**Hand-over after visit: university robotics laboratory**

The laboratory studies swarms that fly through woodland without satellite positioning. It needs a palm-sized quadcopter drone that carries its own depth camera and computer. It will build 20 a year and sell none.

**What it must carry (software is already written for these)**
- Computer module, 69.6 x 45 mm, 260-contact edge, up to 15 W.
- Stereo depth camera, 70.7 x 14 x 10.5 mm. Its field of 87 x 58 degrees must stay clear.
- Ultra-wideband ranging board, 22 x 37 mm, upright, with its antenna clear of metal.
- No other payload.

**Size and mass**
- Gaps between stems are narrow: everything, turning blades included, within a 175 mm square and 80 mm high.
- Flying mass 330 g at most.

**Flight**
- 0.18 h (about 11 minutes) per charge, at a mean draw of 120 W for everything aboard.
- Their chargers take two-cell lithium packs, 7.4 V.
- Total thrust at least 1.8 times the weight on a charged pack, for dodging.

**Handling**
- Take-off and landing on flat, hard ground. A level landing at 0.8 m/s must not bring a blade or its fastenings to the floor.
- They do end up on their backs. Lying so, the aircraft rests its weight (3 N, possibly all on one corner) without anything that works touching the ground.
- Battery changed in the field without tools. A person must be able to cut the power by hand.

**Environment**
- Dry weather, air up to 40 °C. Aircraft often stand switched on between flights.

How it is made, and by whom, is open.

---

## What a 175 mm square allows

Four rotors share the square. With 76 mm propellers on 80 mm centres the blades sweep 80 + 76 = 156 mm and pass 4 mm apart; the rims round them reach 167 mm. I take 316 g as the working mass, so each rotor hovers at 0.316 × 9.81 / 4 = 0.78 N.

Three cases size the rest:

- **Full thrust:** the brief asks 1.8 × 3.10 / 4 = 1.4 N of each motor; the frame is sized for 1.8 N.
- **Landing at 0.8 m/s:** 0.5 × 0.316 × 0.8² = 0.101 J, plus the weight's work as the legs give.
- **Energy:** 120 W × 0.18 h = 21.6 Wh.

## Choices that shape the aircraft

| Question | Chosen | Alternative | Why it loses |
|---|---|---|---|
| Propeller | 76 mm; ideal hover power 26 W | 63 mm | 32 W for the same lift, as ideal power goes with 1/diameter |
| Rotor height | Hanging under the frame | Above it | The discs reach within 2 mm of the centreline, so they must clear the cooler, 44 mm above the frame's underside, on motor posts that tall |
| Battery | Two 18650 cells, 22.2 Wh, 99 g | Pouch pack at about 150 Wh/kg | 21.6 Wh weighs 144 g and takes the aircraft to 361 g |
| Frame | Two milled aluminium pieces | Printed nylon | About 42 times less stiff; the bars would have to be 10 mm deep instead of 3 |
| | | Carbon plates on posts | Uprights, lugs and battery stop become separate pieces with their own screws |
| Legs | Four struts between the discs | Feet outside the discs | They widen the swept square |

From the floor up: propellers at 7 to 12 mm, lower frame at 24.5 mm, battery lying fore and aft, deck at 49.5 mm, then carrier board, computer, cooler and guard. The pack's middle is 0.8 mm from the middle of the motor square. The camera stands on the front of the deck. The ranging board is on the right flank and the battery plug on the left.

## Turning the rotors

A 1404 motor of 6,000 rpm per volt gives 60 / (2π × 6,000) = 1.6 mN·m per ampere. There is no gearing.

| | Needed (estimate) | Motor gives |
|---|---|---|
| Hover, about 21,500 rpm | 6 mN·m | 8 mN·m continuous at 5 A |
| Full thrust, 33,000 rpm | 15 mN·m | 15 mN·m peak, at about 10 A |

Two 2 x 5 x 2.5 mm ball bearings carry each shaft. Thrust pushes the bell towards its base.

Four motors at 10 A and the carrier at 5.7 A would ask for 46 A. The XT30 plug bears 40 A at its peak, so the flight controller reads a shunt and holds the total there. Each motor then has (40 − 5.7) / 4 = 8.6 A and gives about 1.5 N.

## Landing with propellers 7 mm off the floor

The propeller screws' heads are lowest, at 5.7 mm. The struts are 3.4 mm wide and pass between the discs. Their level section grows from 3.8 mm at the foot to 7 mm at the hub, which spreads the bending along them. I estimate 10 N/mm for the four.

At 0.8 m/s they give 4.8 mm and push with 48 N, or 16 g. Each strut root sees 12 N × 25 mm / 10 mm³ = 30 MPa, and sintered PA12 breaks at about 45 MPa. The corners at the hub are sharp and landings repeat, so a lasting root isn't shown: the corners must be rounded and the gear drop-tested.

The same landing loads the lower frame harder than thrust does. About 43 g hangs on each corner, its rim included: 0.043 × 153 m/s² = 6.6 N, on a bowed bar about 40 mm long. With a section of 2.2 x 3 mm that is 264 N·mm / 3.3 mm³ = 80 MPa, well inside the yield of 7075-T6, about 500 MPa. The corner sags about 0.4 mm.

## Joining the two frames

The upper frame has four legs that step onto lugs on the lower one, so landing loads go from metal to metal. Horns beside the lugs locate the legs fore and aft with 0.05 mm play. Four level M2 screws enter tapped lugs 2 mm thick; a nut behind each locks it.

## A battery that slides in

The pack is 36.8 mm wide and runs between uprights 37.6 mm apart, chamfered at the rear. It stops against an arm in front. A hook-and-loop strap, sewn round a bar of the lower frame, comes up over the rear end, through an eye in the deck, and closes in the open. A printed guide roofs the tunnel and keeps seven signal wires off the pack.

## Cooling 15 W under a guard

The sink is 35 mm square and 8 mm high, with a 28.6 mm fan sunk in it. Four springs press it on the die, each 2 mm short at 5.8 N/mm: 46 N together. The screws' shoulders seat on a back plate under the module, so the springs alone set the force. The fan's cap tops out at 69 mm.

A guard open above the fan would let a stone or stick into it when the aircraft lies on its back. Five bars, 2 mm wide and 5 mm apart, therefore cross the guard, which tops out at 74.5 mm to hold them 2 mm clear of the fan. By estimate 3 N on the middle of one bends it 1 mm. They cover 2/7 of the space over the fan, which costs some air.

## Pieces and how they are made

At 20 a year nothing repays a mould.

| Piece | Material | Process | What it asks of the shape |
|---|---|---|---|
| Lower frame, upper frame, camera bracket | Aluminium 7075-T6 | Milled | Rounded inside corners; level holes need a jig |
| Heat sink | Aluminium 6061-T6 | Milled, black anodised | Straight slots open at the top |
| Guard | PETG | Filament printed | Flat top face, printed downwards |
| Landing gear, battery guide, blade rims | PA12 | Powder printed | No supports, so sloping struts and arms are free |
| Back plate | Stainless steel 304 | Laser-cut, tapped, powder-coated | Flat |
| Thermal pad | Silicone | Cut from sheet | As thick as the die is high, 1.5 mm |
| Sink springs | Spring steel | Coiled | |
| Pads under receiver and ranging board | Foam | Cut from double-sided tape | |
| Carrier, flight and speed controllers | FR4 | Etched, reflowed | |

Bought: motors, propellers, fan, computer, camera with its vision board, radios, pack, plugs, stop switch and fasteners.

## Wires

Twelve phase wires run below the frame to the speed controller, which stands against the tunnel's right wall; tape holds the left motors' six to the bowed bars. The two 16 AWG battery leads run behind the camera and go down through their own slot in the deck, sleeved and tied to a lug. The flight controller hangs under the deck on three silicone grommets.

## Building and servicing it

1. Motors with their rims, speed controller, phase wires and landing gear go on the lower frame.
2. The upper frame is filled on the bench: bracket, flight controller, camera, battery guide, then carrier with computer and cooler, guard and ranging board.
3. The upper frame drops over the horns and takes four screws and nuts.
4. Leads, propellers and battery follow.

To part the halves again, four level screws and nuts come out, the plugs between them are pulled, the lead tie is cut and the XT30 is unsoldered.

## Check against the brief

| Target | Verdict |
|---|---|
| 175 mm square, 80 mm high | Met: 167 mm over the rims and 74.5 mm |
| 330 g | To be tested: 316 g by budget, of which rims, switch and fan bars take 16 g, and 319 g with the six bars still to come; weigh the first one |
| 0.18 h at 120 W | Missed by estimate: 22.2 / 120 = 0.185 h uses the whole nominal charge, and two cells of about 20 mΩ lose 16 × 0.04 = 0.64 V of the 7.4, which leaves 0.17 h. To be tested; 21700 cells would last, but bring 316 + 2 × 22 = 360 g, at which thrust is only 4 × 1.5 / 3.53 = 1.7 times the weight. May the time give way? |
| Thrust 1.8 times weight | To be tested: estimated at 4 × 1.5 / 3.10 = 1.9 at the plug's limit, and at 4 × 1.5 / 3.24 = 1.85 if the aircraft comes out at 330 g; the rims' arms cover 6 % of each disc and take a little more |
| Camera field clear | Met: over the front rims' far edge the field's lower limit is 31 mm up, the rims and their arms 18 mm |
| Ranging antenna clear of metal | To be tested: it starts 7 mm above the deck but only 5 mm above the carrier board's copper, and the Wi-Fi antenna stands 27 mm behind it |
| Landing at 0.8 m/s | To be tested: 5.7 − 4.8 − 0.4 leaves about 0.5 mm; at 330 g the legs give 4.9 mm, which leaves 0.4 mm at most |
| Rests on its back | Met on flat ground only: 3 N on a front corner gives 6 MPa, where PETG bears about 45 MPa. Stones and sticks thicker than the 5 mm between the guard's bars stay off the fan, as the bars stand 2 mm above it and give 1 mm under 3 N. A thinner twig can still reach the fan, which needs a finer grille, its cost in air worked out first; and through the 27 mm openings beside the bars a stone or stick can reach the computer's board; six more bars, about 3 g, must close these |
| Battery without tools | Met: strap and plug open by hand, and the pack slides out to the rear |
| Power cut by hand | Met by pulling the plug |
| 40 °C in flight | To be tested: the cooler at 15 W under the fan bars, and the inertial sensor, estimated at 59 °C of 85 °C. The pack makes 16² × 0.04 = 10 W of heat, which in 0.17 h would warm its 99 g by some 60 K if no air cooled it; its cooling must be worked out against the cells' limit |
| 40 °C standing switched on | To be tested: with the computer at 15 W the sensor is estimated to rise 48 K and pass 85 °C above 37 °C, so the computer must drop to its 10 W setting whenever the motors stand or the flight controller is silent, which isn't set up yet. The 5 V rail then carries 17 W instead of 22, and a rise in step with it is 48 × 17 / 22 = 37 K, of the 45 K allowed. Until that is measured, unplug in hot weather |
| 20 a year | Met: no piece needs its own mould |
| Computer, camera and ranging board aboard | Met: drawn at 69.6 x 45, 70.7 x 14 x 10.53 and 22 x 37 mm |
| Two-cell pack, 7.4 V | Met: 2 × 3.7 V in series |

Trade-offs I accept:

- The low propellers need flat ground.
- The motors are open, for dry weather only.

One more point stays open: the carrier's 5 V converter runs close to its 125 °C limit in hot still air. It needs more copper round it or a larger converter, with its temperature at 40 °C worked out anew.

## Rims round the blades, and a stop switch

Open propellers can cut, so each has a rim round its outer edge, for which (175 − 156) / 2 = 9.5 mm a side is free. The rim is 2.4 mm thick and 4 mm high, and three arms over the disc hold it 3 mm off the blades' tips; I estimate that a push of 3 N brings it 2 mm nearer at most. Its hub lies in the motor pad's dish under the motor's four screws, M2 x 6. They seat on 2 mm of PA12, which settles, so they are tightened again after the first flights. The four rims weigh 13 g, which costs thrust and landing clearance. From above and below the blades can still be reached.

The plug hangs on its leads and takes two hands to part, so the radio kill comes first. If the radio fails, a slide switch on the carrier's rear edge, 40 mm above the blades, holds the motors off. It breaks the flight controller's 5 V, about 0.3 A, and the speed controller stops its motors when no command has come for 0.1 s. A kilohm in the serial link passes too little to keep the flight controller running.

The model below has the 18650 cells, which miss the flight time, and lacks the six bars over the computer's board, the fan's finer grille, the rounded strut roots and the cooler converter. The laboratory's answer on flight time, those changes, the computer's 10 W setting, the pack's cooling and the tests named above hold up its release.

design.py (build123d, millimetres) builds the pieces and their assembly, and ends with product, the parts list, where each made piece names the folder of its shop programs. Its other words: bodies: what moves as one, the first standing still; joins: how the copies of a body hold; joints: a tree, each at 0 in the pose drawn; cables: drawn only; order: each copy with the way it comes from, and how far; show: about six seconds of the product at work; in_place: wound, tied or threaded where it sits; yearly: how many are made in a year; spec: the ratings, loads, sizes and flows of such a product; drives: what moves each axis; tools: tool points with their payload; balances: it walks, flies, swims or balances. Part 1 of 2:

FILE: design.py
"""Palm-sized swarm quadcopter: four hanging rotors, a depth camera and an onboard computer. The camera looks along -y."""
import math

from build123d import *


UP = (Align.CENTER, Align.CENTER, Align.MIN)
DOWN = (Align.CENTER, Align.CENTER, Align.MAX)
SIDES = (-1, 1)
PITCH = {1.6: 0.35, 2: 0.4}
CLEAR = {1.6: 1.8, 2: 2.2}

# Lower frame
MOTOR_AT = 40
FRAME_Z = 24.5  # underside, above the floor
BAR_H, BAR_W = 3, 2.2
PAD_D, PAD_H = 16, 3.5
DISH_D, DISH_DEEP = 14, 1.5
CLIP_HOLE = 4.2
MOTOR_BOLTS = 9  # bolt circle of a 1404 motor
BOW_X, BOW_Y = 9.2, 15  # where the bowed bars turn and the battery rails join them
SIDE_RAIL_W, CELL_RAIL_W = 2, 3.2
POST_YS = (-17, 25.5)  # lugs, legs and guard posts stand in line
LUG_W, LUG_H, LUG_HOLE_Z = 5, 7, 4.5
HORN_T, HORN_H, HORN_LEAD = 1.4, 1.5, 0.6  # a horn behind each front leg and before each rear one locates the upper frame
TUNNEL_W = 37.6
UPRIGHT_T, UPRIGHT_W, UPRIGHT_Y, UPRIGHT_H = 2.4, 5.4, 23.75, 15.5
UPRIGHT_LEAD = (1, 1.8)  # across and along: leads the battery into the tunnel
STRAP_BAR_Y = 7.5  # the battery strap is sewn round this bar
STOP_Y, STOP_T, STOP_H, STOP_TIP = -35, 1.6, 4, 9.4
FRAME_R = 1.7
ESC_SCREW_Z = 12.5
GEAR_SCREW_Y = 9.5
TUNNEL_X = TUNNEL_W / 2
UPRIGHT_X = TUNNEL_X + UPRIGHT_T / 2
BOW_ANGLE = math.degrees(math.atan2(MOTOR_AT - BOW_Y, MOTOR_AT - BOW_X))
CORNERS = [(-1, -1), (1, -1), (1, 1), (-1, 1)]
MOTORS = [(sx * MOTOR_AT, sy * MOTOR_AT) for sx, sy in CORNERS]
MOTOR_HOLES = [(MOTOR_BOLTS / 2, 0), (0, MOTOR_BOLTS / 2), (-MOTOR_BOLTS / 2, 0), (0, -MOTOR_BOLTS / 2)]
GEAR_SCREWS = [(sx * BOW_X, sy * GEAR_SCREW_Y) for sx, sy in CORNERS]

# Upper frame
DECK_Z, DECK_T = 49.5, 1.5  # its top face
DECK_X, DECK_REAR, DECK_KNEE = 42.5, 29, -20.5
SHELF_X, SHELF_Y = 33, -37
NOTCH_X0, NOTCH_X1, NOTCH_Y = -11, 21, -28
DECK_R = 2.5
MIDDLE_WINDOW, LEAD_SLOT = (-18, -23, 18, 24.5), (-34, -27.9, -22, -22.25)  # x0, y0, x1, y1
DECK_WINDOWS = [MIDDLE_WINDOW, LEAD_SLOT, (-35, -18.5, -22, 24.5), (22, -19.5, 36.5, -13.5), (22, -4.5, 36.5, 7.5)]
EYE_X, EYE_REAR, EYE_SLOT, EYE_Y = 8, 35.5, (12.5, 2.8), 31.6  # the tab that the battery strap is drawn through
LEG_L, LEG_TOP_W, LEG_END_W = 23, 7, 4.6
LEG_GAP, LEG_LEAD = 0.05, 0.8  # play at each lug and horn, and the chamfer on a leg's end
LEG_T, LEG_END_T = 2.5, DECK_X - MOTOR_AT - SIDE_RAIL_W / 2 - LEG_GAP
BOSS_X, BOSS_H, BOSS_TAP, TAP_RUNOUT = 38, 6.5, 4.4, 0.8  # the leg's root takes the guard's screw
GUARD_SCREW_X = 40.3
FC_BOSS_D, FC_BOSS_H = 4, 3
UWB_LUG = (-8, 4)  # y0, y1; as long as a leg, so that it backs the ranging board's socket
TIE_LUG = (-31.5, -25.5, 1.5)  # x0, x1, thickness; the battery leads are tied to it
DOWELS, DOWEL_D, DOWEL_L, DOWEL_PLAY = [(-39, -10.5), (39.5, 17)], 2, 4, 0.1  # they locate the carrier
LEG_HOLE_Z = FRAME_Z + LUG_HOLE_Z - DECK_Z
LEG_STEP_Z = FRAME_Z + LUG_H - DECK_Z
POSTS = [(sx * GUARD_SCREW_X, y) for sx in SIDES for y in POST_YS]

# Battery guide: roofs the tunnel, and keeps the wires above it out of the pack's way
GUIDE_X, GUIDE_FRONT, GUIDE_T, GUIDE_RISE = 15.5, -26, 0.8, 1
GUIDE_RAMP, GUIDE_RIB, GUIDE_WINDOW = (2.4, 1.2), 1, (-20, -1, 12)  # ramp: long, high; window: y0, y1, width

# Landing gear
HUB_X, HUB_Y, HUB_Z, HUB_T = 11.4, 13, 19, 4
HUB_WINDOW, HUB_CHAMFER, HUB_PAD = (12, 13), 2.5, (4.2, 23.6)
FOOT_X, FOOT_Y = 38.5, 40
STRUT_W, STRUT_RUN, STRUT_ROOT = 3.4, 3.8, 7  # width; level length of its section at the foot and at the hub: deep at the root, 10 N/mm for the four

# Blade rims: each lies in a motor pad's dish, under the motor's screws; heights are from the dish's floor
RIM_R, RIM_T, RIM_H, RIM_LOW = 41, 2.4, 4, -17.5  # 3 mm clear of the blades' tips
RIM_END, RIM_ARM_TURN = -7.5, 75  # the rim ends here on the aircraft's side; the angle between its arms
RIM_ARM_W, RIM_ARM_H, RIM_LIFT = 3, 3, 0.1  # the arms clear the pad's edge by the last
RIM_SEAT, RIM_CBORE_D = 2, 4

# Depth camera: RealSense D430, 70.7 x 14 x 10.53
CAMERA_W, CAMERA_H, CAMERA_T, CAMERA_BOX_W = 70.7, 14, 10.53, 64.6
CAMERA_Y = -27.5  # its back
BASELINE, LENS_D, LENS_OUT = 50, 10.2, 1.2
PROJECTOR_X, PROJECTOR_D, SENSOR_HOLE_X = 3.5, 9, 16
LINK_X0, LINK_X1, LINK_DEEP, LINK_IN = -18, -4, 5.7, 4
CAMERA_SKIN, CAMERA_TAB_H, CAMERA_SCREW_X = 0.5, 6, 33.8
CAMERA_SEAM, CAMERA_PIN_HOLE = (-2.2, 0.3), (33.3, 2.1, 0.9)  # y and width of the seam of its two shells; x, z and diameter
CAMERA_Z, CAMERA_FACE = DECK_Z + CAMERA_H / 2, LENS_OUT - CAMERA_T
VISION_W, VISION_H, VISION_T = 74, 13.6, 0.8
USB_X0, USB_X1, USB_W, USB_T = 36, 42, 8.9, 3.2  # USB-C receptacle
BRACKET_T, BRACKET_H, BRACKET_BAR_H, BRACKET_POST_W = 2.4, 9.5, 2.6, 4
BRACKET_SCREW_XS, BRACKET_FOOT_D = (-37.4, 19.5), 4.2
BRACKET_RELIEF = (-18, 1)  # from the post to this x the bar is so thin, to let the battery leads down
BRACKET_Y = CAMERA_Y + VISION_T
BRACKET_SCREW_Y = BRACKET_Y + BRACKET_FOOT_D / 2

# Carrier board and computer
WASHER_T = 0.3
CARRIER_X, CARRIER_FRONT, CARRIER_REAR, CARRIER_T = 43, -22, 29, 1.6
CARRIER_NOSE_X, CARRIER_R = 35, 2  # beyond this its front edge steps back to the guard's posts
CARRIER_Z = DECK_Z + WASHER_T
CARRIER_TOP = CARRIER_Z + CARRIER_T
MODULE_W, MODULE_L, MODULE_T = 69.6, 45, 1.2  # Jetson Xavier NX, 260-contact SO-DIMM
MODULE_FRONT, MODULE_RISE = -17.3, 6.6
MODULE_SCREWS = [(sx * 31.8, MODULE_FRONT + MODULE_L - 3) for sx in SIDES]
MODULE_Z = CARRIER_TOP + MODULE_RISE
SOCKET_Y, SOCKET_W, SOCKET_L, SOCKET_H, SOCKET_ARM = -17, 73, 6, 9.2, 20
SOCKET_PEGS = [(-34.4, 1.6), (34.4, 1.1)]  # x, diameter
CHOKES = [(27, 1.5), (-28, 3)]
DIE, DIE_H = 14, 1.5
THERMAL_T, THERMAL_OUT = DIE_H, 1  # gap filler of 55 kPa: a die 0.15 low leaves it 6 N of the springs' force
WIFI_AT, WIFI_SIZE = (-2, 11), (17, 13, 2)
FLEX_AT, FLEX_SIZE = (39.5, 1), (3, 10, 4)  # upright socket for the camera's flat lead
FLEX_T, FLEX_W, FLEX_LOW, FLEX_END_W = 0.3, 4, 57.2, 6.5
LINK_SOCKET_Y, POWER_SOCKET_Y = -9, 15.5
FAN_SOCKET_X, UWB_SOCKET_X = 23, -22
SWITCH_X, SWITCH_SIZE, SWITCH_SLIDER = 13, (8.6, 4.4, 3.5), 3  # the stop switch; its slider stands out to the rear

# Cooler
SINK_Y, SINK_W, SINK_H, SINK_FLOOR, SINK_R = 9.5, 35, 8, 2, 0.5
SINK_BORE, SINK_SLOT, SINK_PITCH, SINK_SLOTS = 30, 1.7, 3.1, 6
SINK_CAP, SINK_FLUTE = 2, 1.6  # the ribs go on under the corners' caps; their flutes run out through the floor
SINK_FLUTES = [(sx * SINK_W / 2, sy * (SINK_SLOTS / 2 + k) * SINK_PITCH) for sx, sy in CORNERS for k in (0.5, 1.5)]
SINK_SCREWS = [(sx * 14, sy * 12.5) for sx, sy in CORNERS]
SINK_CBORE_D, SINK_CBORE, SINK_HOLE = 4.3, 6.7, 2.7
SINK_SHOULDER = (2.5, 8)  # the screws seat on the back plate, and only their springs bear on the sink
SPRING_D, SPRING_WIRE, SPRING_COILS, SPRING_FREE = 3.8, 0.5, 3, 6  # 5.8 N/mm, 2 mm short: 46 N on the die from the four
SINK_Z = MODULE_Z + MODULE_T + DIE_H
SPRING_Z = SINK_Z + SINK_H - SINK_CBORE
SPRING_L = MODULE_Z + SINK_SHOULDER[1] - SPRING_Z
FAN_D, FAN_HUB_D, FAN_BLADES, FAN_FOOT_T = 28.6, 14.8, 9, 2
FAN_SCREW_R, FAN_SCREW_ANGLES = 11.5, (90, 210, 330)
FAN_SCREWS = [(FAN_SCREW_R * math.cos(math.radians(a)), FAN_SCREW_R * math.sin(math.radians(a))) for a in FAN_SCREW_ANGLES]
CSK_D = 4.6  # ISO 10642 M2
BACK_T, BACK_ARM_W, BACK_EYE_D = 1.9, 3, 5.5

# Guard
GUARD_X, GUARD_FRONT, GUARD_REAR, GUARD_TOP = 46, -34.5, 32.5, 74.5
GUARD_RAIL, GUARD_EDGE = 3.5, 0.6
GUARD_POST_W, GUARD_FOOT_T, GUARD_CHEEK, GUARD_CHEEK_TOP, GUARD_GUSSET = 7, 2.4, 1.3, 65.5, 2.5
GUARD_LIP, GUARD_PLAY = 1, 0.2  # the posts reach down round the carrier's corners
TAB_Y, TAB_W, TAB_L = 4.5, 4, 10
FAN_BAR_W, FAN_BAR_PITCH = 2, 7  # five bars keep stones and sticks out of the fan

# Flight controller, parts side down, and speed controller, upright
FC_W, FC_L, FC_T = 16, 32, 1
FC_AT = (29.6, -1.4)
FC_HOLES, FC_HOLE_D = [(4.4, -6.7), (-4.4, -6.7), (-4.4, 12.4)], 3
GROMMET_D, GROMMET_LIP, GROMMET_FREE = 4.4, 1.5, 1.75  # a lip as squeezed, and free
FC_Z = DECK_Z - DECK_T - FC_BOSS_H - GROMMET_LIP  # its back
FC_SHOULDER = (2, FC_T + 2 * GROMMET_LIP)  # the screws seat on the bosses, which sets the squeeze
MCU_Y, MCU_W, MCU_H = 2.2, 8, 1.1  # TFBGA-100
FC_SOCKET_X, FC_ESC_SOCKET_X = 3.95, 2.6
FC_SCREWS = [(FC_AT[0] - x, FC_AT[1] + y) for x, y in FC_HOLES]
ESC_L, ESC_H, ESC_T = 51.5, 22, 1.6
ESC_BOTTOM, ESC_NOTCH_L, ESC_NOTCH_H = FRAME_Z, 5, 3.5
ESC_PHASE_PITCH, ESC_PHASE_V = 3.6, 13.3
ESC_PLUS, ESC_MINUS, ESC_SOCKET = (18.3, 2.9), (13.7, 2.9), (-8.1, 3.4)  # along the board toward the front, and up
ESC_OUT_PLUS, ESC_OUT_MINUS = (-16.2, 4.3), (-19, 4.3)
ESC_LEAD_HOLE, ESC_WIRE_HOLE = 2.4, 1.2
ESC_X = -TUNNEL_X - UPRIGHT_T  # its back
ESC_HOLES = [(s * UPRIGHT_Y, FRAME_Z + ESC_SCREW_Z - ESC_BOTTOM) for s in SIDES]
ESC_PHASES = [((5.5 - k) * ESC_PHASE_PITCH, ESC_PHASE_V) for k in range(12)]
SH_H, SH_DEEP, SH_TAIL = 2.9, 4.25, 2  # JST SH, 1 mm pitch
PICO_LOCK = (8, 7.6, 2)  # Molex Pico-Lock, two pins at 2 mm
GRIP = 0.01  # a plug is drawn this much larger a side than its socket, for the grip of its contact springs

# Radios; the ranging board's antenna stands clear above the deck
UWB_W, UWB_H, UWB_T, UWB_Y, UWB_BOTTOM = 22, 37, 1, -2, 25
UWB_SHIELD_H, UWB_SHIELD_V, UWB_PADS, UWB_PAD_PITCH = 16, -3.5, 9, 1.4
FOAM_PAD, UWB_PAD, FOAM_T = (10, 5), (UWB_LUG[1] - UWB_LUG[0], 22), 1
RECEIVER_AT, RECEIVER_W = (32.5, 21), 10

# Battery: two 18650 cells side by side, taken out when the aircraft stands idle
CELL_D, PACK_L = 18.4, 68  # 65 mm cells and their protection board
WRAP_LIP, PACK_END_T, PACK_GROOVE = 0.7, 0.8, 1.6
CELL_Z = FRAME_Z + BAR_H + CELL_D / 2
STRAP_W, STRAP_T, STRAP_PULL, STRAP_LAP = 10, 0.7, 0.1, 15  # pulled tight on the pack, and closed on its rear end
TAPE_T, TAPE_W = 0.2, 6.5
PACK_FRONT = STOP_Y + STOP_T + TAPE_T
XT_W, XT_T, XT_L, XT_NOSE, XT_PITCH = 10.2, 5.2, 7, 5, 5  # XT30
XT_AT = (46.6, 11, 56.8)

# Wires: no bend is tighter than three diameters
SIGNAL_D, WIRE_D, PACK_LEAD_D = 0.7, 1.4, 3  # silicone covered: 30, 24 and 16 AWG
FEED_D, LEAD_D = 1.5, 2.4  # FEP covered, which bears rubbing: 20 and 16 AWG
BEND_R, WIRE_TURN, RIBBON_TURN = 6, 2.5, 4.5  # room behind a plug for its wires to turn
LINK_WIRES_Z, RADIO_WIRES_Z, UWB_WIRES_Z = 31.5, 35, 44
LEAD_X, LEAD_Y = 49.2, -22.4  # the battery's current runs along the flank, and between camera bracket and computer
SLEEVE_T, LEAD_PITCH, TIE_W, TIE_T, TIE_Z = 0.4, LEAD_D + 0.05, 2.5, 0.8, 44.6
DROP, DROP_R, DROP_END = Vector(-20.2, LEAD_SLOT[3] - LEAD_D / 2 - SLEEVE_T, 46.6), 7.3, 42.5  # the leads turn down about this point, in their sleeve
FAR_PHASES_AT, NEAR_PHASES_X = (-33, 23), -36  # where the phase wires rise

# Motor: 1404 outrunner, 9 teeth, 12 magnets; z runs from the mounting face toward the propeller
BELL_D, BELL_FROM, BELL_TO, MOTOR_H = 19, 4, 10.4, 12.5
STATOR_D, STACK, STACK_Z, TEETH, MAGNETS = 14, 4, 4.3, 9, 12
TUBE_D, TUBE_H, MOTOR_BASE_D, MOTOR_BASE_H = 6, 8.9, 13, 2.3
AIR_GAP, RING_T = 0.25, 0.9
BEARING_D, BEARING_H, BEARING_ZS = 5, 2.5, (1, 6.4)  # MR52ZZ, 2 x 5 x 2.5
SHAFT_D, STUD_D, STUD_L = 2, 1.5, 3.5
SEAT_D, PROP_SCREW_X = 8.4, 2.5

# Propeller: 76 mm, three blades
PROP_HUB_D, PROP_HUB_H, PROP_BLADES = 9.6, 5, 3
BLADE = [(3.6, 5.6, 42, 1.1, 0, 2.5), (8, 8.4, 32, 1, 0.2, 2.5), (14, 10, 26, 0.85, 0.5, 2.6), (22, 9.6, 19, 0.7, 0.5, 2.9),
         (30, 8, 15, 0.55, -0.2, 3.3), (35, 5.8, 13, 0.45, -1.2, 3.7), (37.8, 2.4, 12, 0.3, -2.4, 3.9)]  # radius, chord, angle, thickness, sweep, height
PROP_Z = FRAME_Z - MOTOR_H - PROP_HUB_H
PROP_ANGLES = (-26, -42, 0, -72)
ROTORS = ("front right", "front left", "rear left", "rear right")  # as the aircraft faces


def block(x0, y0, z0, x1, y1, z1):
    """A box between two corners."""
    return Solid.make_box(abs(x1 - x0), abs(y1 - y0), abs(z1 - z0), Plane((min(x0, x1), min(y0, y1), min(z0, z1))))


def inside_corners(face):
    """The sharp corners of a flat face at which it turns inward."""
    found = []
    for v in face.vertices():
        p = Vector(v)
        ways = [e % 0 if (e @ 0 - p).length < 1e-4 else -(e % 1) for e in face.edges() if min((e @ 0 - p).length, (e @ 1 - p).length) < 1e-4]
        if len(ways) == 2 and (ways[0] + ways[1]).length > 0.05 and not face.is_inside(p + (ways[0] + ways[1]).normalized() * 0.02):
            found.append(v)
    return found


def lower_frame_plan():
    with BuildSketch() as plan:
        with Locations(*MOTORS):
            Circle(PAD_D / 2)
        with GridLocations(2 * MOTOR_AT, 0, 2, 1):
            Rectangle(SIDE_RAIL_W, 2 * MOTOR_AT)
        for s in SIDES:
            with BuildLine():
                Polyline((-MOTOR_AT, s * MOTOR_AT), (-BOW_X, s * BOW_Y), (BOW_X, s * BOW_Y), (MOTOR_AT, s * MOTOR_AT))
                offset(amount=BAR_W / 2)
            make_face()
        with GridLocations(2 * BOW_X, 0, 2, 1):
            Rectangle(CELL_RAIL_W, 2 * BOW_Y)
        with Locations((0, STRAP_BAR_Y)):
            Rectangle(2 * BOW_X, BAR_W)
        for sx, sy in CORNERS:  # the bar widens under each upright
            foot = [(UPRIGHT_X + u * (UPRIGHT_T / 2 + du), UPRIGHT_Y + u * v) for u in SIDES
                    for du, v in ((-UPRIGHT_T, UPRIGHT_W / 2), (0.9, UPRIGHT_W / 2), (1.9, 1.5))]
            Polygon(*[(sx * x, sy * y) for x, y in foot][::-sx * sy], align=None)
        fillet(inside_corners(plan.face()), FRAME_R)
    return plan.sketch


def stop_plan():
    """The arm on the front left upright that the battery is pushed against."""
    outer, inner = TUNNEL_X + UPRIGHT_T, STOP_Y + STOP_T
    with BuildSketch() as plan:
        Polygon((outer, -UPRIGHT_Y), (TUNNEL_X, -UPRIGHT_Y), (TUNNEL_X, inner), (STOP_TIP, inner), (STOP_TIP, STOP_Y), (outer, STOP_Y), align=None)
        fillet(inside_corners(plan.face()), FRAME_R)
    return plan.sketch


def uprights_plan():
    across, along = UPRIGHT_LEAD
    outer, half = TUNNEL_X + UPRIGHT_T, UPRIGHT_W / 2
    with BuildSketch() as plan:
        for sx, sy in CORNERS:
            outline = [(TUNNEL_X, -half), (outer, -half), (outer, half), (TUNNEL_X + across, half), (TUNNEL_X, half - along)]
            Polygon(*[(sx * x, sy * UPRIGHT_Y + y) for x, y in outline][::sx], align=None)
    return plan.sketch


def leg_width(z):
    """A leg tapers from under its root to its end."""
    return LEG_TOP_W + (LEG_END_W - LEG_TOP_W) * max(-z - BOSS_H, 0) / (LEG_L - BOSS_H)


def horn_face():
    """How far a horn stands from the middle of its leg."""
    return round(leg_width(LEG_STEP_Z + HORN_H - HORN_LEAD) / 2 + LEG_GAP, 2)


def make_lower_frame():
    plan, stop, uprights = lower_frame_plan(), stop_plan(), uprights_plan()
    with BuildPart() as frame:
        extrude(plan, BAR_H, dir=(0, 0, 1))
        with Locations(*MOTORS):
            Cylinder(PAD_D / 2, PAD_H, align=UP)
        for y, way in zip(POST_YS, (1, -1)):
            horn, top = horn_face(), LUG_H + HORN_H
            lug = [(-LUG_W / 2, BAR_H), (horn + HORN_T, BAR_H), (horn + HORN_T, top), (horn + HORN_LEAD, top), (horn, top - HORN_LEAD), (horn, LUG_H), (-LUG_W / 2, LUG_H)]
            with BuildSketch(*[Plane.YZ.offset(s * MOTOR_AT) for s in SIDES]):
                Polygon(*[(y + way * u, v) for u, v in lug][::way], align=None)
            extrude(amount=SIDE_RAIL_W / 2, both=True)
        extrude(uprights, UPRIGHT_H, dir=(0, 0, 1))
        extrude(Pos(Z=UPRIGHT_H) * stop, STOP_H, dir=(0, 0, -1))
        with Locations(*[(x, y, PAD_H) for x, y in MOTORS]):
            Cylinder(DISH_D / 2, DISH_DEEP, align=DOWN, mode=Mode.SUBTRACT)
            Hole(CLIP_HOLE / 2)
            with Locations(*MOTOR_HOLES):
                Hole(CLEAR[2] / 2)
        with Locations(*GEAR_SCREWS):
            Hole(1.6 / 2)
        with Locations(*[Location((s * MOTOR_AT, y, LUG_HOLE_Z), (0, 90, 0)) for s in SIDES for y in POST_YS]):
            Cylinder(2 / 2, SIDE_RAIL_W, mode=Mode.SUBTRACT)
        with Locations(*[Location((-UPRIGHT_X, s * UPRIGHT_Y, ESC_SCREW_Z), (0, 90, 0)) for s in SIDES]):
            Cylinder(1.6 / 2, UPRIGHT_T, mode=Mode.SUBTRACT)
    return frame.part


def deck_plan():
    with BuildSketch() as plan:
        Polygon((-DECK_X, DECK_REAR), (-DECK_X, DECK_KNEE), (-SHELF_X, SHELF_Y), (NOTCH_X0, SHELF_Y), (NOTCH_X0, NOTCH_Y), (NOTCH_X1, NOTCH_Y),
                (NOTCH_X1, SHELF_Y), (SHELF_X, SHELF_Y), (DECK_X, DECK_KNEE), (DECK_X, DECK_REAR), align=None)
        with Locations((0, DECK_REAR)):
            RectangleRounded(2 * EYE_X, 2 * (EYE_REAR - DECK_REAR), 1.5)
        fillet(inside_corners(plan.face()), DECK_R)
        for x0, y0, x1, y1 in DECK_WINDOWS:
            with Locations(((x0 + x1) / 2, (y0 + y1) / 2)):
                RectangleRounded(x1 - x0, y1 - y0, DECK_R, mode=Mode.SUBTRACT)
    return plan.sketch


def eye_plan():
    with BuildSketch() as plan:
        with Locations((0, EYE_Y)):
            RectangleRounded(*EYE_SLOT, 1.1)
    return plan.sketch


def make_upper_frame():
    """Origin on the top face."""
    plan, eye = deck_plan(), eye_plan()
    with BuildPart() as frame:
        extrude(plan, DECK_T, dir=(0, 0, -1))
        extrude(eye, DECK_T, dir=(0, 0, -1), mode=Mode.SUBTRACT)
        for s in SIDES:
            for y in POST_YS:
                add(block(s * BOSS_X, y - LEG_TOP_W / 2, 0, s * DECK_X, y + LEG_TOP_W / 2, -BOSS_H))
                for thick, end in ((LEG_T, LEG_STEP_Z), (LEG_END_T, -LEG_L)):  # the step stands on the lower frame's lug
                    with BuildSketch(Plane.YZ.offset(s * DECK_X)):
                        Polygon((y - LEG_TOP_W / 2, -BOSS_H), (y - leg_width(end) / 2, end), (y + leg_width(end) / 2, end), (y + LEG_TOP_W / 2, -BOSS_H), align=None)
                    extrude(amount=thick, dir=(-s, 0, 0))
                with Locations(Location((s * DECK_X, y, LEG_HOLE_Z), (0, 90, 0))):
                    Cylinder(CLEAR[2] / 2, 2 * LEG_T, mode=Mode.SUBTRACT)
        add(block(-DECK_X, UWB_LUG[0], 0, -DECK_X + LEG_END_T, UWB_LUG[1], -LEG_L))
        ends = frame.edges().group_by(Axis.Z)[0].filter_by(Axis.Y)
        chamfer([e for e in ends if abs(e.center().X) < DECK_X - LEG_LEAD], LEG_LEAD)
        add(block(TIE_LUG[0], LEAD_SLOT[3], 0, TIE_LUG[1], LEAD_SLOT[3] + TIE_LUG[2], -BOSS_H))
        with Locations(*FC_SCREWS):
            Cylinder(FC_BOSS_D / 2, DECK_T + FC_BOSS_H, align=DOWN)
            Hole(1.6 / 2)
        with Locations(*DOWELS):
            Hole(DOWEL_D / 2)
        with Locations(*POSTS):
            Hole(2 / 2, BOSS_TAP)
            Hole((2 - PITCH[2]) / 2, BOSS_TAP + TAP_RUNOUT)
        with Locations(*[(x, BRACKET_SCREW_Y) for x in BRACKET_SCREW_XS]):
            Hole(CLEAR[1.6] / 2)
    return frame.part


def make_battery_guide():
    """Origin on the deck's underside. Its ends are bonded to the deck, and their ribs locate it in the window"""
    front, rear = MIDDLE_WINDOW[1] + GUARD_PLAY, MIDDLE_WINDOW[3] - GUARD_PLAY
    low, (run, rise), (y0, y1, wide) = -GUIDE_RISE - GUIDE_T, GUIDE_RAMP, GUIDE_WINDOW
    with BuildPart() as guide:
        with BuildSketch(Plane.YZ):
            Polygon((GUIDE_FRONT, low), (DECK_REAR - run, low), (DECK_REAR, low + rise), (DECK_REAR, 0), (GUIDE_FRONT, 0), align=None)
        extrude(amount=GUIDE_X, both=True)
        for y in (front, rear - GUIDE_RIB):
            add(block(-GUIDE_X, y, 0, GUIDE_X, y + GUIDE_RIB, GUIDE_RIB))
        add(block(-GUIDE_X, front + GUIDE_RIB, 0, GUIDE_X, rear - GUIDE_RIB, -GUIDE_RISE), mode=Mode.SUBTRACT)
        with BuildSketch():
            with Locations((0, (y0 + y1) / 2)):
                RectangleRounded(wide, y1 - y0, DECK_R)
        extrude(amount=low, mode=Mode.SUBTRACT)
    return guide.part


def bracket_plan():
    with BuildSketch() as plan:
        with Locations((BRACKET_SCREW_XS[0], 0)):
            Rectangle(CAMERA_SCREW_X + BRACKET_POST_W / 2 - BRACKET_SCREW_XS[0], BRACKET_T, align=(Align.MIN, Align.MIN))
        with Locations(*[(x, BRACKET_FOOT_D / 2) for x in BRACKET_SCREW_XS]):
            Circle(BRACKET_FOOT_D / 2)
        fillet(inside_corners(plan.face()), FRAME_R)
        post, (end, web) = BRACKET_POST_W / 2 - CAMERA_SCREW_X, BRACKET_RELIEF
        with Locations((post, web)):
            RectangleRounded(end - post, 2 * BRACKET_T, FRAME_R, align=(Align.MIN, Align.MIN), mode=Mode.SUBTRACT)
    return plan.sketch


def make_camera_bracket():
    """Origin on the lower edge of the face that the vision board lies on"""
    plan = bracket_plan()
    with BuildPart() as bracket:
        extrude(plan, BRACKET_BAR_H, dir=(0, 0, 1))
        with Locations(*[(s * CAMERA_SCREW_X, BRACKET_T / 2) for s in SIDES]):
            Box(BRACKET_POST_W, BRACKET_T, BRACKET_H, align=UP)
        with Locations(*[(x, BRACKET_FOOT_D / 2) for x in BRACKET_SCREW_XS]):
            Hole(1.6 / 2)
        with Locations(*[Location((s * CAMERA_SCREW_X, 0, CAMERA_H / 2), (90, 0, 0)) for s in SIDES]):
            Hole(1.6 / 2)
    return bracket.part


def make_guard():
    """Origin at the level of its feet."""
    top, inner = GUARD_TOP - CARRIER_TOP, GUARD_X - GUARD_RAIL
    under, carrier = top - GUARD_RAIL, offset(carrier_plan(), GUARD_PLAY)
    with BuildPart() as guard:
        with BuildSketch(Plane.XY.offset(under)):
            with Locations((0, (GUARD_FRONT + GUARD_REAR) / 2)):
                Rectangle(2 * GUARD_X, GUARD_REAR - GUARD_FRONT)
                Rectangle(2 * inner, GUARD_REAR - GUARD_FRONT - 2 * GUARD_RAIL, mode=Mode.SUBTRACT)
            with Locations(*[(k * FAN_BAR_PITCH, (GUARD_FRONT + GUARD_REAR) / 2) for k in range(-2, 3)]):
                Rectangle(FAN_BAR_W, GUARD_REAR - GUARD_FRONT - GUARD_RAIL)
            with Locations((GUARD_X + TAB_L / 2, TAB_Y)):
                Rectangle(TAB_L, TAB_W)  # shields the battery plug
        extrude(amount=GUARD_RAIL)
        chamfer(guard.edges().group_by(Axis.Z)[-1], GUARD_EDGE)
        for s in SIDES:
            for y in POST_YS:
                y0, y1 = y - GUARD_POST_W / 2, y + GUARD_POST_W / 2
                with BuildSketch(Plane.YZ.offset(s * GUARD_X)):
                    Polygon((y0, -GUARD_LIP), (y1, -GUARD_LIP), (y1, under), (y0 - GUARD_GUSSET, under), (y0, under - GUARD_GUSSET), align=None)
                extrude(amount=GUARD_RAIL, dir=(-s, 0, 0))
                add(block(s * BOSS_X, y0, 0, s * inner, y1, GUARD_FOOT_T))
                cheek = top - GUARD_EDGE if y > 0 else GUARD_CHEEK_TOP - CARRIER_TOP
                for edge, way in ((y0, 1), (y1, -1)):
                    with BuildSketch(Plane.XZ.offset(-edge)):
                        Polygon(*[(s * u, v) for u, v in ((inner, 0), (inner, cheek), (GUARD_SCREW_X, cheek - inner + GUARD_SCREW_X), (GUARD_SCREW_X, GUARD_FOOT_T + 3),
                                                          (BOSS_X, GUARD_FOOT_T + 0.4), (BOSS_X, 0))][::s], align=None)
                    extrude(amount=GUARD_CHEEK, dir=(0, way, 0))
        extrude(carrier, GUARD_LIP, dir=(0, 0, -1), mode=Mode.SUBTRACT)
        with Locations(*POSTS):
            Hole(2.4 / 2)
    return guard.part


def make_landing_gear():
    """Origin on the floor. The struts pass between the propeller discs."""
    top = HUB_Z + HUB_T
    with BuildPart() as gear:
        with BuildSketch(Plane.XY.offset(HUB_Z)) as hub:
            RectangleRounded(2 * HUB_X, 2 * HUB_Y, 2)
            with BuildSketch(mode=Mode.PRIVATE) as window:
                Rectangle(*HUB_WINDOW)
                chamfer(window.vertices(), HUB_CHAMFER)
            add(window.sketch, mode=Mode.SUBTRACT)
        extrude(amount=HUB_T)
        for plane, root, foot in ((Plane.XZ, HUB_X, FOOT_X), (Plane.YZ, HUB_Y, FOOT_Y)):
            for s in SIDES:
                toe = foot + STRUT_RUN / 2
                heel_root = root + (toe - root) * HUB_T / top - STRUT_ROOT
                with BuildSketch(plane):
                    Polygon(*[(s * u, v) for u, v in ((heel_root, top), (root, top), (toe - 0.8, 0.6), (toe - 0.8, 0), (toe - STRUT_RUN, 0), (heel_root, HUB_Z))][::-s], align=None)
                extrude(amount=STRUT_W / 2, both=True)
        with Locations(*[(s * BOW_X, 0, top) for s in SIDES]):
            Box(*HUB_PAD, FRAME_Z - top, align=UP)  # they bear along the battery rails, and leave room for the strap and the wires
        with Locations(*GEAR_SCREWS):
            Hole(2 / 2)
    return gear.part


def make_blade_rim():
    """Origin on the floor of a motor pad's dish, x away from the aircraft's middle."""
    low, rim_top, root = DISH_DEEP + RIM_LIFT, RIM_LOW + RIM_H, PAD_D / 2 + 0.8
    top, near, far, bolt = low + RIM_ARM_H, RIM_R + 0.2, RIM_R + RIM_T - 0.2, MOTOR_BOLTS / math.sqrt(8)
    with BuildPart(mode=Mode.PRIVATE) as arm:
        with BuildSketch(Plane.XZ):
            Polygon((PAD_D / 2 - 2, low), (root, low), (near, rim_top + 2), (near, rim_top - 1), (far, rim_top - 1), (far, rim_top + 4.5),
                    (root + 0.8, top), (PAD_D / 2 - 2, top), align=None)
        extrude(amount=RIM_ARM_W / 2, both=True)
    with BuildPart() as rim:
        Cylinder(DISH_D / 2 - 0.2, low, align=UP)
        with Locations((0, 0, low)):
            Cylinder(PAD_D / 2, RIM_ARM_H, align=UP)
        with PolarLocations(0, 3, -RIM_ARM_TURN, 3 * RIM_ARM_TURN):
            add(arm.part)
        with BuildSketch(Plane.XY.offset(RIM_LOW)):
            Circle(RIM_R + RIM_T)
            Circle(RIM_R, mode=Mode.SUBTRACT)
            with Locations((RIM_END, 0)):
                Rectangle(2 * RIM_R, 3 * RIM_R, align=(Align.MAX, Align.CENTER), mode=Mode.SUBTRACT)
        extrude(amount=RIM_H)
        with Locations(*[(sx * bolt, sy * bolt, top) for sx, sy in CORNERS]):
            CounterBoreHole(CLEAR[2] / 2, RIM_CBORE_D / 2, top - RIM_SEAT)
    return rim.part


def make_heat_sink():
    with BuildPart() as sink:
        Box(SINK_W, SINK_W, SINK_H, align=UP)
        fillet(sink.edges().filter_by(Axis.Z), SINK_R)
        with BuildSketch(Plane.XY.offset(SINK_FLOOR)):
            Circle(SINK_BORE / 2)
            with GridLocations(SINK_PITCH, 0, SINK_SLOTS, 1):
                Rectangle(SINK_SLOT, SINK_W)
            with GridLocations(0, SINK_PITCH, 1, SINK_SLOTS):
                Rectangle(SINK_W, SINK_SLOT)
        extrude(amount=SINK_H, mode=Mode.SUBTRACT)
        with Locations(*SINK_FLUTES):
            Cylinder(SINK_FLUTE / 2, SINK_H - SINK_CAP, align=UP, mode=Mode.SUBTRACT)
        with Locations(*[(x, y, SINK_H) for x, y in SINK_SCREWS]):
            CounterBoreHole(SINK_HOLE / 2, SINK_CBORE_D / 2, SINK_CBORE)
        with Locations(*[Location((x, y, 0), (180, 0, 0)) for x, y in FAN_SCREWS]):
            CounterSinkHole(CLEAR[2] / 2, CSK_D / 2, counter_sink_angle=90)
    return sink.part


def make_sink_spring():
    """As fitted"""
    with BuildPart() as spring:
        Cylinder(SPRING_D / 2, SPRING_L, align=UP)
        Hole(SPRING_D / 2 - SPRING_WIRE)
    return spring.part


def thermal_pad_plan():
    with BuildSketch() as plan:
        RectangleRounded(SINK_W + 2 * THERMAL_OUT, SINK_W + THERMAL_OUT, 1)
        RectangleRounded(DIE + 2, DIE + 2, 1, mode=Mode.SUBTRACT)  # the die touches the sink itself, through a film of paste
        with Locations(*SINK_SCREWS):
            Circle(SINK_HOLE / 2 + 0.3, mode=Mode.SUBTRACT)
    return plan.sketch


def make_thermal_pad():
    plan = thermal_pad_plan()
    with BuildPart() as pad:
        extrude(plan, THERMAL_T)
    return pad.part


def back_plate_plan():
    x, y = SINK_SCREWS[2]
    with BuildSketch() as plan:
        for s in SIDES:
            Rectangle(2 * math.hypot(x, y), BACK_ARM_W, rotation=s * math.degrees(math.atan2(y, x)))
        with Locations(*SINK_SCREWS):
            Circle(BACK_EYE_D / 2)
        fillet(inside_corners(plan.face()), 1.5)
    return plan.sketch


def make_back_plate():
    """Takes the cooler's screws under the computer module; its coat insulates it from the board"""
    plan = back_plate_plan()
    with BuildPart() as plate:
        extrude(plan, BACK_T)
        with Locations(*SINK_SCREWS):
            Hole(2 / 2)
    return plate.part


def make_foam_pad():
    """Double-sided foam tape under the receiver"""
    with BuildPart() as pad:
        with BuildSketch():
            RectangleRounded(*FOAM_PAD, 0.5)
        extrude(amount=FOAM_T)
    return pad.part


def make_ranging_pad():
    """The same tape, over the whole lug behind the ranging board"""
    with BuildPart() as pad:
        with BuildSketch():
            RectangleRounded(*UWB_PAD, 0.5)
        extrude(amount=FOAM_T)
    return pad.part


def carrier_plan():
    step = POST_YS[0] - GUARD_POST_W / 2
    half = [(CARRIER_NOSE_X, CARRIER_FRONT), (CARRIER_NOSE_X + step - CARRIER_FRONT, step), (CARRIER_X, step), (CARRIER_X, CARRIER_REAR)]
    with BuildSketch() as plan:
        Polygon(*half, *[(-x, y) for x, y in half[::-1]], align=None)
        fillet(plan.vertices(), CARRIER_R)
    return plan.sketch


def make_carrier_board():
    plan = carrier_plan()
    with BuildPart() as board:
        extrude(plan, CARRIER_T)
        with Locations(*POSTS):
            Hole(CLEAR[2] / 2)
        with Locations(*DOWELS):
            Hole((DOWEL_D + DOWEL_PLAY) / 2)
        for x, d in SOCKET_PEGS:
            with Locations((x, SOCKET_Y)):
                Hole(d / 2)
    return board.part


def flight_controller_plan():
    with BuildSketch() as plan:
        RectangleRounded(FC_W, FC_L, 1)
    return plan.sketch


def make_flight_controller():
    plan = flight_controller_plan()
    with BuildPart() as board:
        extrude(plan, FC_T)
        with Locations(*FC_HOLES):
            Hole(FC_HOLE_D / 2)
    return board.part


def speed_controller_plan():
    with BuildSketch() as plan:
        Rectangle(ESC_L, ESC_H, align=(Align.CENTER, Align.MIN))
        with GridLocations(ESC_L, 0, 2, 1):
            Rectangle(2 * ESC_NOTCH_L, 2 * ESC_NOTCH_H, mode=Mode.SUBTRACT)  # clears the bowed bars
        fillet(plan.vertices(), 0.8)
    return plan.sketch


def make_speed_controller():
    """Origin in the middle of its lower edge."""
    plan = speed_controller_plan()
    with BuildPart() as board:
        extrude(plan, ESC_T)
        with Locations(*ESC_HOLES):
            Hole(CLEAR[1.6] / 2)
        with Locations(ESC_PLUS, ESC_MINUS):
            Hole(ESC_LEAD_HOLE / 2)
        with Locations(*ESC_PHASES, ESC_OUT_PLUS, ESC_OUT_MINUS):
            Hole(ESC_WIRE_HOLE / 2)
    return board.part


# Bought: motor
def make_motor_base():
    with BuildPart() as base:
        with BuildSketch():
            Circle(MOTOR_BASE_D / 2)
            with PolarLocations(MOTOR_BASE_D / 2, 3, 135, 270):
                Circle(2.4, mode=Mode.SUBTRACT)
        extrude(amount=MOTOR_BASE_H)
        Cylinder(TUBE_D / 2, TUBE_H, align=UP)
        with Locations(*MOTOR_HOLES):
            Hole(2 / 2)
        Hole(4.4 / 2)
        Cylinder(BEARING_D / 2, BEARING_ZS[0] + BEARING_H, align=UP, mode=Mode.SUBTRACT)
        with Locations((0, 0, BEARING_ZS[1])):
            Cylinder(BEARING_D / 2, BEARING_H, align=UP, mode=Mode.SUBTRACT)
    return base.part


def make_motor_core():
    with BuildPart() as core:
        with BuildSketch(Plane.XY.offset(STACK_Z)):
            Circle(STATOR_D / 2)
            Circle(STATOR_D / 2 - 0.6, mode=Mode.SUBTRACT)
            with PolarLocations(STATOR_D / 2, TEETH, 180 / TEETH):
                Rectangle(2, 1, mode=Mode.SUBTRACT)  # slot openings
            with PolarLocations(5, TEETH):
                Rectangle(3.2, 1.3)
            Circle(TUBE_D / 2 + 0.9)
            Circle(TUBE_D / 2, mode=Mode.SUBTRACT)
        extrude(amount=STACK)
    return core.part


def make_motor_windings():
    with BuildPart(mode=Mode.PRIVATE) as coil:
        for r, wide in ((4, 2.7), (6, 4)):
            with BuildSketch(Plane.YZ.offset(r)):
                with Locations((0, STACK_Z + STACK / 2)):
                    RectangleRounded(wide, STACK + 2.8, 1.3)
        loft()
        add(block(3, -0.65, STACK_Z, 7, 0.65, STACK_Z + STACK), mode=Mode.SUBTRACT)
    with BuildPart() as windings:
        with PolarLocations(0, TEETH):
            add(coil.part)
        with Locations((0, 0, STACK_Z - 0.7)):
            Torus(3.9, 0.45)  # the turns that lead from coil to coil
    return windings.part


def make_motor_bell():
    inner, cap = BELL_D / 2 - RING_T, BELL_TO - 0.4
    with BuildPart() as bell:
        with BuildSketch(Plane.XZ):
            Polygon((inner, BELL_FROM), (BELL_D / 2 - 0.2, BELL_FROM), (BELL_D / 2, BELL_FROM + 0.2), (BELL_D / 2, BELL_TO), (BELL_D / 2 - 0.8, BELL_TO + 0.8),
                    (SEAT_D / 2, MOTOR_H - 0.8), (SEAT_D / 2, MOTOR_H), (SHAFT_D / 2, MOTOR_H), (SHAFT_D / 2, TUBE_H), (1.35, TUBE_H), (1.35, cap), (inner, cap), align=None)
        revolve(axis=Axis.Z)
        with BuildSketch(Plane.XY.offset(cap)):
            with PolarLocations(6.3, 6, 30):
                RectangleRounded(3.2, 4, 1.2)  # air windows between six spokes
        extrude(amount=MOTOR_H, mode=Mode.SUBTRACT)
        with GridLocations(2 * PROP_SCREW_X, 0, 2, 1):
            Hole(2 / 2)
    return bell.part


def make_motor_magnets():
    outer = BELL_D / 2 - RING_T
    with BuildPart() as magnets:
        with BuildSketch(Plane.XY.offset(STACK_Z)):
            Circle(outer)
            Circle(STATOR_D / 2 + AIR_GAP, mode=Mode.SUBTRACT)
            with PolarLocations(outer - 1.2, MAGNETS):
                Rectangle(2, 0.9, mode=Mode.SUBTRACT)
        extrude(amount=STACK)
    return magnets.part


def make_motor_shaft():
    with BuildPart() as shaft:
        with BuildSketch(Plane.XZ):
            Polygon((0, -0.2), (SHAFT_D / 2, -0.2), (SHAFT_D / 2, 0.3), (0.75, 0.3), (0.75, 0.7), (SHAFT_D / 2, 0.7), (SHAFT_D / 2, MOTOR_H), (STUD_D / 2, MOTOR_H),
                    (STUD_D / 2, MOTOR_H + STUD_L - 0.2), (STUD_D / 2 - 0.2, MOTOR_H + STUD_L), (0, MOTOR_H + STUD_L), align=None)
        revolve(axis=Axis.Z)
    return shaft.part


def make_ring(outside, bore, high, z=0):
    with BuildPart() as ring:
        with Locations((0, 0, z)):
            Cylinder(outside / 2, high, align=UP)
        Hole(bore / 2)
    return ring.part


def make_bearing_outer():
    with BuildPart() as ring:
        Cylinder(BEARING_D / 2, BEARING_H, align=UP)
        Hole(2.9 / 2)
        with Locations((0, 0, 0), (0, 0, BEARING_H)):
            Cylinder(4.2 / 2, 0.3, mode=Mode.SUBTRACT)  # shields
    return ring.part


def make_motor_clip():
    with BuildPart() as clip:
        with BuildSketch(Plane.XY.offset(0.3)):
            Circle(4 / 2)
            Circle(1.5 / 2, mode=Mode.SUBTRACT)
            Polygon((0, -0.5), (2, -1), (2, 1), (0, 0.5), align=None, mode=Mode.SUBTRACT)
        extrude(amount=0.4)
    return clip.part


def make_propeller(hand):
    """hand 1 turns anticlockwise from above, -1 clockwise. Its top face lies on the motor."""
    sections = []
    for r, chord, angle, thick, sweep, high in BLADE:
        at = lambda u, v: Vector(0, hand * chord * u, v + 0.16 * chord * (0.25 - u * u)).rotate(Axis.X, hand * angle) + Vector(r, hand * sweep, high)
        skin = lambda s: Edge.make_spline([at(u, s * thick * t) for u, t in ((0.5, 0), (0.44, 0.3), (0.2, 0.5), (-0.15, 0.38), (-0.5, 0))])
        sections.append(Wire([skin(1), skin(-1)]))
    blade = Solid.make_loft(sections)
    with BuildPart() as propeller:
        Cylinder(PROP_HUB_D / 2, PROP_HUB_H, align=UP)
        with PolarLocations(0, PROP_BLADES):
            add(blade)
        Hole(STUD_D / 2)
        with GridLocations(2 * PROP_SCREW_X, 0, 2, 1):
            Hole(2.1 / 2)
    return propeller.part


# Bought: fan; origin on the heat sink's floor
def make_fan_stator():
    with BuildPart() as stator:
        with BuildSketch():
            Circle(FAN_HUB_D / 2)
            with PolarLocations(FAN_SCREW_R / 2, 3, FAN_SCREW_ANGLES[0]):
                Rectangle(FAN_SCREW_R, 2.4)
            with Locations(*FAN_SCREWS):
                Circle(2.2)
        extrude(amount=FAN_FOOT_T)
        Cylinder(5, 4.8, align=UP)
        with Locations(*FAN_SCREWS):
            Hole(2 / 2)
        with Locations((0, 0, 0.5)):
            Cylinder(1.6 / 2, 5, align=UP, mode=Mode.SUBTRACT)
    return stator.part


def make_fan_rotor():
    low, high = FAN_FOOT_T + 0.4, SINK_H - SINK_FLOOR
    with BuildSketch() as rib:
        with Locations(((FAN_D + FAN_HUB_D) / 4 - 0.3, 0)):
            Rectangle((FAN_D - FAN_HUB_D) / 2 + 0.6, 1)
    blade = Pos(Z=low) * Solid.extrude_linear_with_rotation(rib.face(), (0, 0, 0), (0, 0, high - low - 0.2), 27)
    with BuildPart() as rotor:
        with Locations((0, 0, low)):
            Cylinder(FAN_HUB_D / 2, high - low, align=UP)
        with PolarLocations(0, FAN_BLADES):
            add(blade)
        Cylinder(5.3, 5.1, align=UP, mode=Mode.SUBTRACT)
        with Locations((0, 0, 0.6)):
            Cylinder(1.5 / 2, 5, align=UP)
    return rotor.part


def make_fan_cap():
    with BuildPart() as cap:
        with Locations((0, 0, SINK_H - SINK_FLOOR)):
            Cylinder(FAN_HUB_D / 2 - 0.2, 0.3, align=UP)
    return cap.part


# Bought: depth camera; origin in the middle of its back
def link_contact(more=0):
    """The 50-way connector between the depth module and its link"""
    floor = CAMERA_H / 2 - LINK_DEEP
    return block(LINK_X0 + 1, CAMERA_FACE + 1.7 - more, floor - 1.5, LINK_X1 - 1, CAMERA_FACE + LINK_IN - 0.5 + more, floor)


def link_header(more=0):
    """The same connector on the back of the vision board"""
    return block(LINK_X0 - 1, VISION_T, CAMERA_H / 2 - 3.2 - more, LINK_X1 - 2, VISION_T + 0.8, CAMERA_H / 2 - 1.2 + more)


def make_camera_housing():
    half = CAMERA_BOX_W / 2
    with BuildPart() as housing:
        add(block(-half, CAMERA_FACE, -CAMERA_H / 2, half, 0, CAMERA_H / 2))
        fillet(housing.edges().group_by(Axis.Y)[0], CAMERA_SKIN)
        with BuildSketch(Plane.XZ):
            RectangleRounded(CAMERA_W, CAMERA_TAB_H, 1)
            with GridLocations(2 * CAMERA_SCREW_X, 0, 2, 1):
                Circle(CLEAR[1.6] / 2, mode=Mode.SUBTRACT)
            with Locations(*[(s * CAMERA_PIN_HOLE[0], CAMERA_PIN_HOLE[1]) for s in SIDES]):
                Circle(CAMERA_PIN_HOLE[2] / 2, mode=Mode.SUBTRACT)
        extrude(amount=CAMERA_SKIN)
        with BuildSketch(Plane.XZ.offset(-CAMERA_SEAM[0])):
            Rectangle(CAMERA_BOX_W, CAMERA_H)
            Rectangle(CAMERA_BOX_W - CAMERA_SKIN, CAMERA_H - CAMERA_SKIN, mode=Mode.SUBTRACT)
        extrude(amount=CAMERA_SEAM[1], mode=Mode.SUBTRACT)
        for sx, sz in CORNERS:  # reliefs at the corners of the folded skin
            add(block(sx * (half - 1.1), CAMERA_FACE, sz * (CAMERA_H / 2 - 0.9), sx * half, -1, sz * CAMERA_H / 2), mode=Mode.SUBTRACT)
        add(block(LINK_X0, CAMERA_FACE, CAMERA_H / 2 - LINK_DEEP, LINK_X1, CAMERA_FACE + LINK_IN, CAMERA_H / 2), mode=Mode.SUBTRACT)
        add(link_contact(), mode=Mode.SUBTRACT)
        with BuildSketch(Plane.XZ.offset(-CAMERA_FACE)):
            with GridLocations(BASELINE, 0, 2, 1):
                Circle(LENS_D / 2)
            with Locations((PROJECTOR_X, 0)):
                Circle(PROJECTOR_D / 2)
            with Locations((SENSOR_HOLE_X, 0)):
                Circle(0.7)
        extrude(amount=-3, mode=Mode.SUBTRACT)
    return housing.part


def make_camera_lens():
    """Along z, from the housing's face."""
    r = LENS_D / 2
    with BuildPart() as lens:
        with BuildSketch(Plane.XZ):
            Polygon((0, -3), (r, -3), (r, LENS_OUT - 0.3), (r - 0.3, LENS_OUT), (3.7, LENS_OUT), (3.4, 0.6), (2.6, 0.6), (2.4, 0.9), (1.9, 0.9), (1.5, 0.2), (0, 0.5), align=None)
        revolve(axis=Axis.Z)
    return lens.part


def make_projector_window():
    with BuildPart() as window:
        with Locations((0, 0, -3)):
            Cylinder(3, 3.1, align=UP)
    return window.part


def make_camera_link():
    """The flexible link from the depth module's socket, over its top, to the vision board."""
    top = CAMERA_H / 2
    with BuildPart() as link:
        add(block(LINK_X0, CAMERA_FACE + 1.2, top - LINK_DEEP, LINK_X1, CAMERA_FACE + LINK_IN, top))
        add(link_contact(GRIP))
        add(block(LINK_X0 - 3, CAMERA_FACE + 1.2, top, LINK_X1, VISION_T + 1.2, top + 0.3))
        add(block(LINK_X0 - 3, VISION_T, top - 4, LINK_X1, VISION_T + 1.2, top))
        add(link_header(-GRIP), mode=Mode.SUBTRACT)
    return link.part


def make_vision_board():
    with BuildPart() as board:
        with BuildSketch(Plane.XZ):
            RectangleRounded(VISION_W, VISION_H, 1)
            with GridLocations(2 * CAMERA_SCREW_X, 0, 2, 1):
                Circle(CLEAR[1.6] / 2, mode=Mode.SUBTRACT)
        extrude(amount=-VISION_T)
        add(block(USB_X0, -1, -USB_W / 2, USB_X1, 2, USB_W / 2), mode=Mode.SUBTRACT)
        add(link_header())
        add(block(2, VISION_T, -2.4, 8.4, VISION_T + 1, 4))  # D4 processor
        add(block(13, VISION_T, -1, 18, VISION_T + 0.8, 4))
    return board.part


def make_usb_socket():
    with BuildPart() as socket:
        with BuildSketch(Plane.YZ.offset(USB_X0)):
            with Locations((VISION_T / 2, 0)):
                RectangleRounded(USB_T, USB_W, 1.2)
        extrude(amount=USB_X1 - USB_X0)
        with BuildSketch(Plane.YZ.offset(USB_X1)):
            with Locations((VISION_T / 2, 0)):
                RectangleRounded(2.4, 8.25, 1)
        extrude(amount=-5, mode=Mode.SUBTRACT)
        front = (VISION_T - USB_T) / 2
        with Locations(*[(USB_X0 + 1.2, front, s * 2.4) for s in SIDES]):
            Box(0.7, 0.4, 1.6, mode=Mode.SUBTRACT)  # the shell's staked windows
        with Locations(((USB_X0 + USB_X1) / 2, front, 0)):
            Box(USB_X1 - USB_X0, 0.2, 0.2, mode=Mode.SUBTRACT)  # and its seam
    return socket.part


def make_usb_plug():
    with BuildPart() as plug:
        with BuildSketch(Plane.YZ.offset(USB_X1)):
            with Locations((VISION_T / 2, 0)):
                RectangleRounded(2.4 + 2 * GRIP, 8.25 + 2 * GRIP, 1)
        extrude(amount=-5)
        add(block(USB_X1, -1.6, -4.8, USB_X1 + 3, 2.6, 4.8))
        with Locations(*[(USB_X1 + 1.5, -1.6, k - 3) for k in range(7)]):
            Box(1.4, 0.6, 0.5, mode=Mode.SUBTRACT)  # ribs
    return plug.part


def make_camera_lead():
    """Flat USB 3 lead, in the product's frame."""
    x, y = FLEX_AT
    start = USB_X1 + 1.5
    with BuildPart() as lead:
        with BuildSketch(Plane.XY.offset(FLEX_LOW)):
            with BuildLine():
                FilletPolyline((start, CAMERA_Y + 2.6), (start, -22.6), (37.3, -22.6), (37.3, -12), (x, -8), (x, y + FLEX_END_W / 2), radius=1.5)
            trace(line_width=FLEX_T)
        extrude(amount=FLEX_W, dir=(0, 0, 1))
        add(block(x - FLEX_T / 2, y - FLEX_END_W / 2, CARRIER_TOP + 1, x + FLEX_T / 2, y + FLEX_END_W / 2, FLEX_LOW))
    return lead.part


def make_flex_socket():
    with BuildPart() as socket:
        Box(*FLEX_SIZE, align=UP)
        with Locations((0, 0, 1)):
            Box(FLEX_T - 2 * GRIP, FLEX_END_W, FLEX_SIZE[2], align=UP, mode=Mode.SUBTRACT)
    return socket.part

# Bought: computer; origin under the module's board, on the product's axis
def make_computer_module():
    with BuildPart() as module:
        add(block(-MODULE_W / 2, MODULE_FRONT, 0, MODULE_W / 2, MODULE_FRONT + MODULE_L, MODULE_T))
        with Locations((0, SINK_Y, MODULE_T)):
            Box(DIE, DIE, DIE_H, align=UP)
            with Locations(*SINK_SCREWS):
                Hole(2.75 / 2)
        with Locations(*MODULE_SCREWS):
            Hole(2.75 / 2)
        with Locations((27.5, 13.5, MODULE_T)):
            Box(10, 12, 0.9, align=UP)  # flash memory
        with Locations((-26, 15, MODULE_T), (-26.5, -7, MODULE_T)):
            Box(6, 6, 0.9, align=UP)  # power chips
    return module.part


def make_module_choke():
    with BuildPart() as choke:
        Box(7, 7, 1.8, align=UP)
        chamfer(choke.edges().filter_by(Axis.Z), 0.5)
    return choke.part


def make_module_capacitors():
    with BuildPart() as row:
        with GridLocations(0, 2.2, 1, 5):
            Box(2, 1.25, 1, align=UP)
        Box(0.5, 9, 0.1, align=UP)
    return row.part


def make_module_socket():
    """Origin on the carrier, between its two pegs."""
    half, edge = SOCKET_W / 2, MODULE_W / 2 + 0.05
    with BuildPart() as socket:
        Box(SOCKET_W, SOCKET_L, SOCKET_H, align=UP)
        for s in SIDES:
            add(block(s * edge, 0, MODULE_RISE - 2, s * half, SOCKET_ARM, SOCKET_H - 0.4))  # latch arms
            add(block(s * (edge - 2.5), 10.5, 0, s * half, 13.5, MODULE_RISE - 1))  # solder feet
        add(block(-edge, MODULE_FRONT - SOCKET_Y, MODULE_RISE, edge, SOCKET_L, MODULE_RISE + MODULE_T), mode=Mode.SUBTRACT)
        for x, d in SOCKET_PEGS:
            with Locations((x, 0)):
                Cylinder(d / 2 - 0.1, 1, align=DOWN)
    return socket.part


# Bought: connectors. A socket stands on z = 0 with its mouth on y = 0, facing -y; its plug is drawn in it
def make_socket(wide, deep, high):
    with BuildPart() as socket:
        add(block(-wide / 2, 0, 0, wide / 2, deep, high))
        add(block(0.6 - wide / 2, 0, 0.6, wide / 2 - 0.6, deep - 1.2, high - 0.4), mode=Mode.SUBTRACT)
        add(block(-0.4, 0, 0.3, 0.4, deep - 1.2, 0.6), mode=Mode.SUBTRACT)  # keyway
    return socket.part


def make_plug(wide, deep, high):
    with BuildPart() as plug:
        add(block(0.6 - wide / 2 - GRIP, 0, 0.6, wide / 2 - 0.6 + GRIP, deep - 1.2, high - 0.4))
        add(block(-0.4, 0, 0.3, 0.4, deep - 1.2, 0.6))
        add(block(0.1 - wide / 2, -SH_TAIL, 0.2, wide / 2 - 0.1, 0, high))
    return plug.part


def make_stop_switch():
    """Origin under the middle of its rear face, from which the slider stands out."""
    wide, deep, high = SWITCH_SIZE
    with BuildPart() as switch:
        add(block(-wide / 2, -deep, 0, wide / 2, 0, high))
        add(block(0.5, -1, 1, 2.5, SWITCH_SLIDER, high - 1))
    return switch.part


def sh(pins):
    return pins + 2, SH_DEEP, SH_H


def xt_outline(less, wide=XT_W):
    with BuildSketch() as outline:
        Rectangle(wide - 2 * less, XT_T - 2 * less)
        fillet(outline.vertices().group_by(Axis.X)[-1], XT_T / 2 - less - 0.1)  # the round side is minus
        chamfer(outline.vertices().group_by(Axis.X)[0], 0.5)
    return outline.sketch


def make_aircraft_plug():
    """XT30 with pins; origin in the middle of its mouth, which faces +y."""
    outside, inside = Plane.XZ * xt_outline(0), Plane.XZ * xt_outline(0.7)
    with BuildPart() as plug:
        extrude(outside, XT_L, dir=(0, -1, 0))
        extrude(inside, XT_NOSE, dir=(0, -1, 0), mode=Mode.SUBTRACT)
    return plug.part
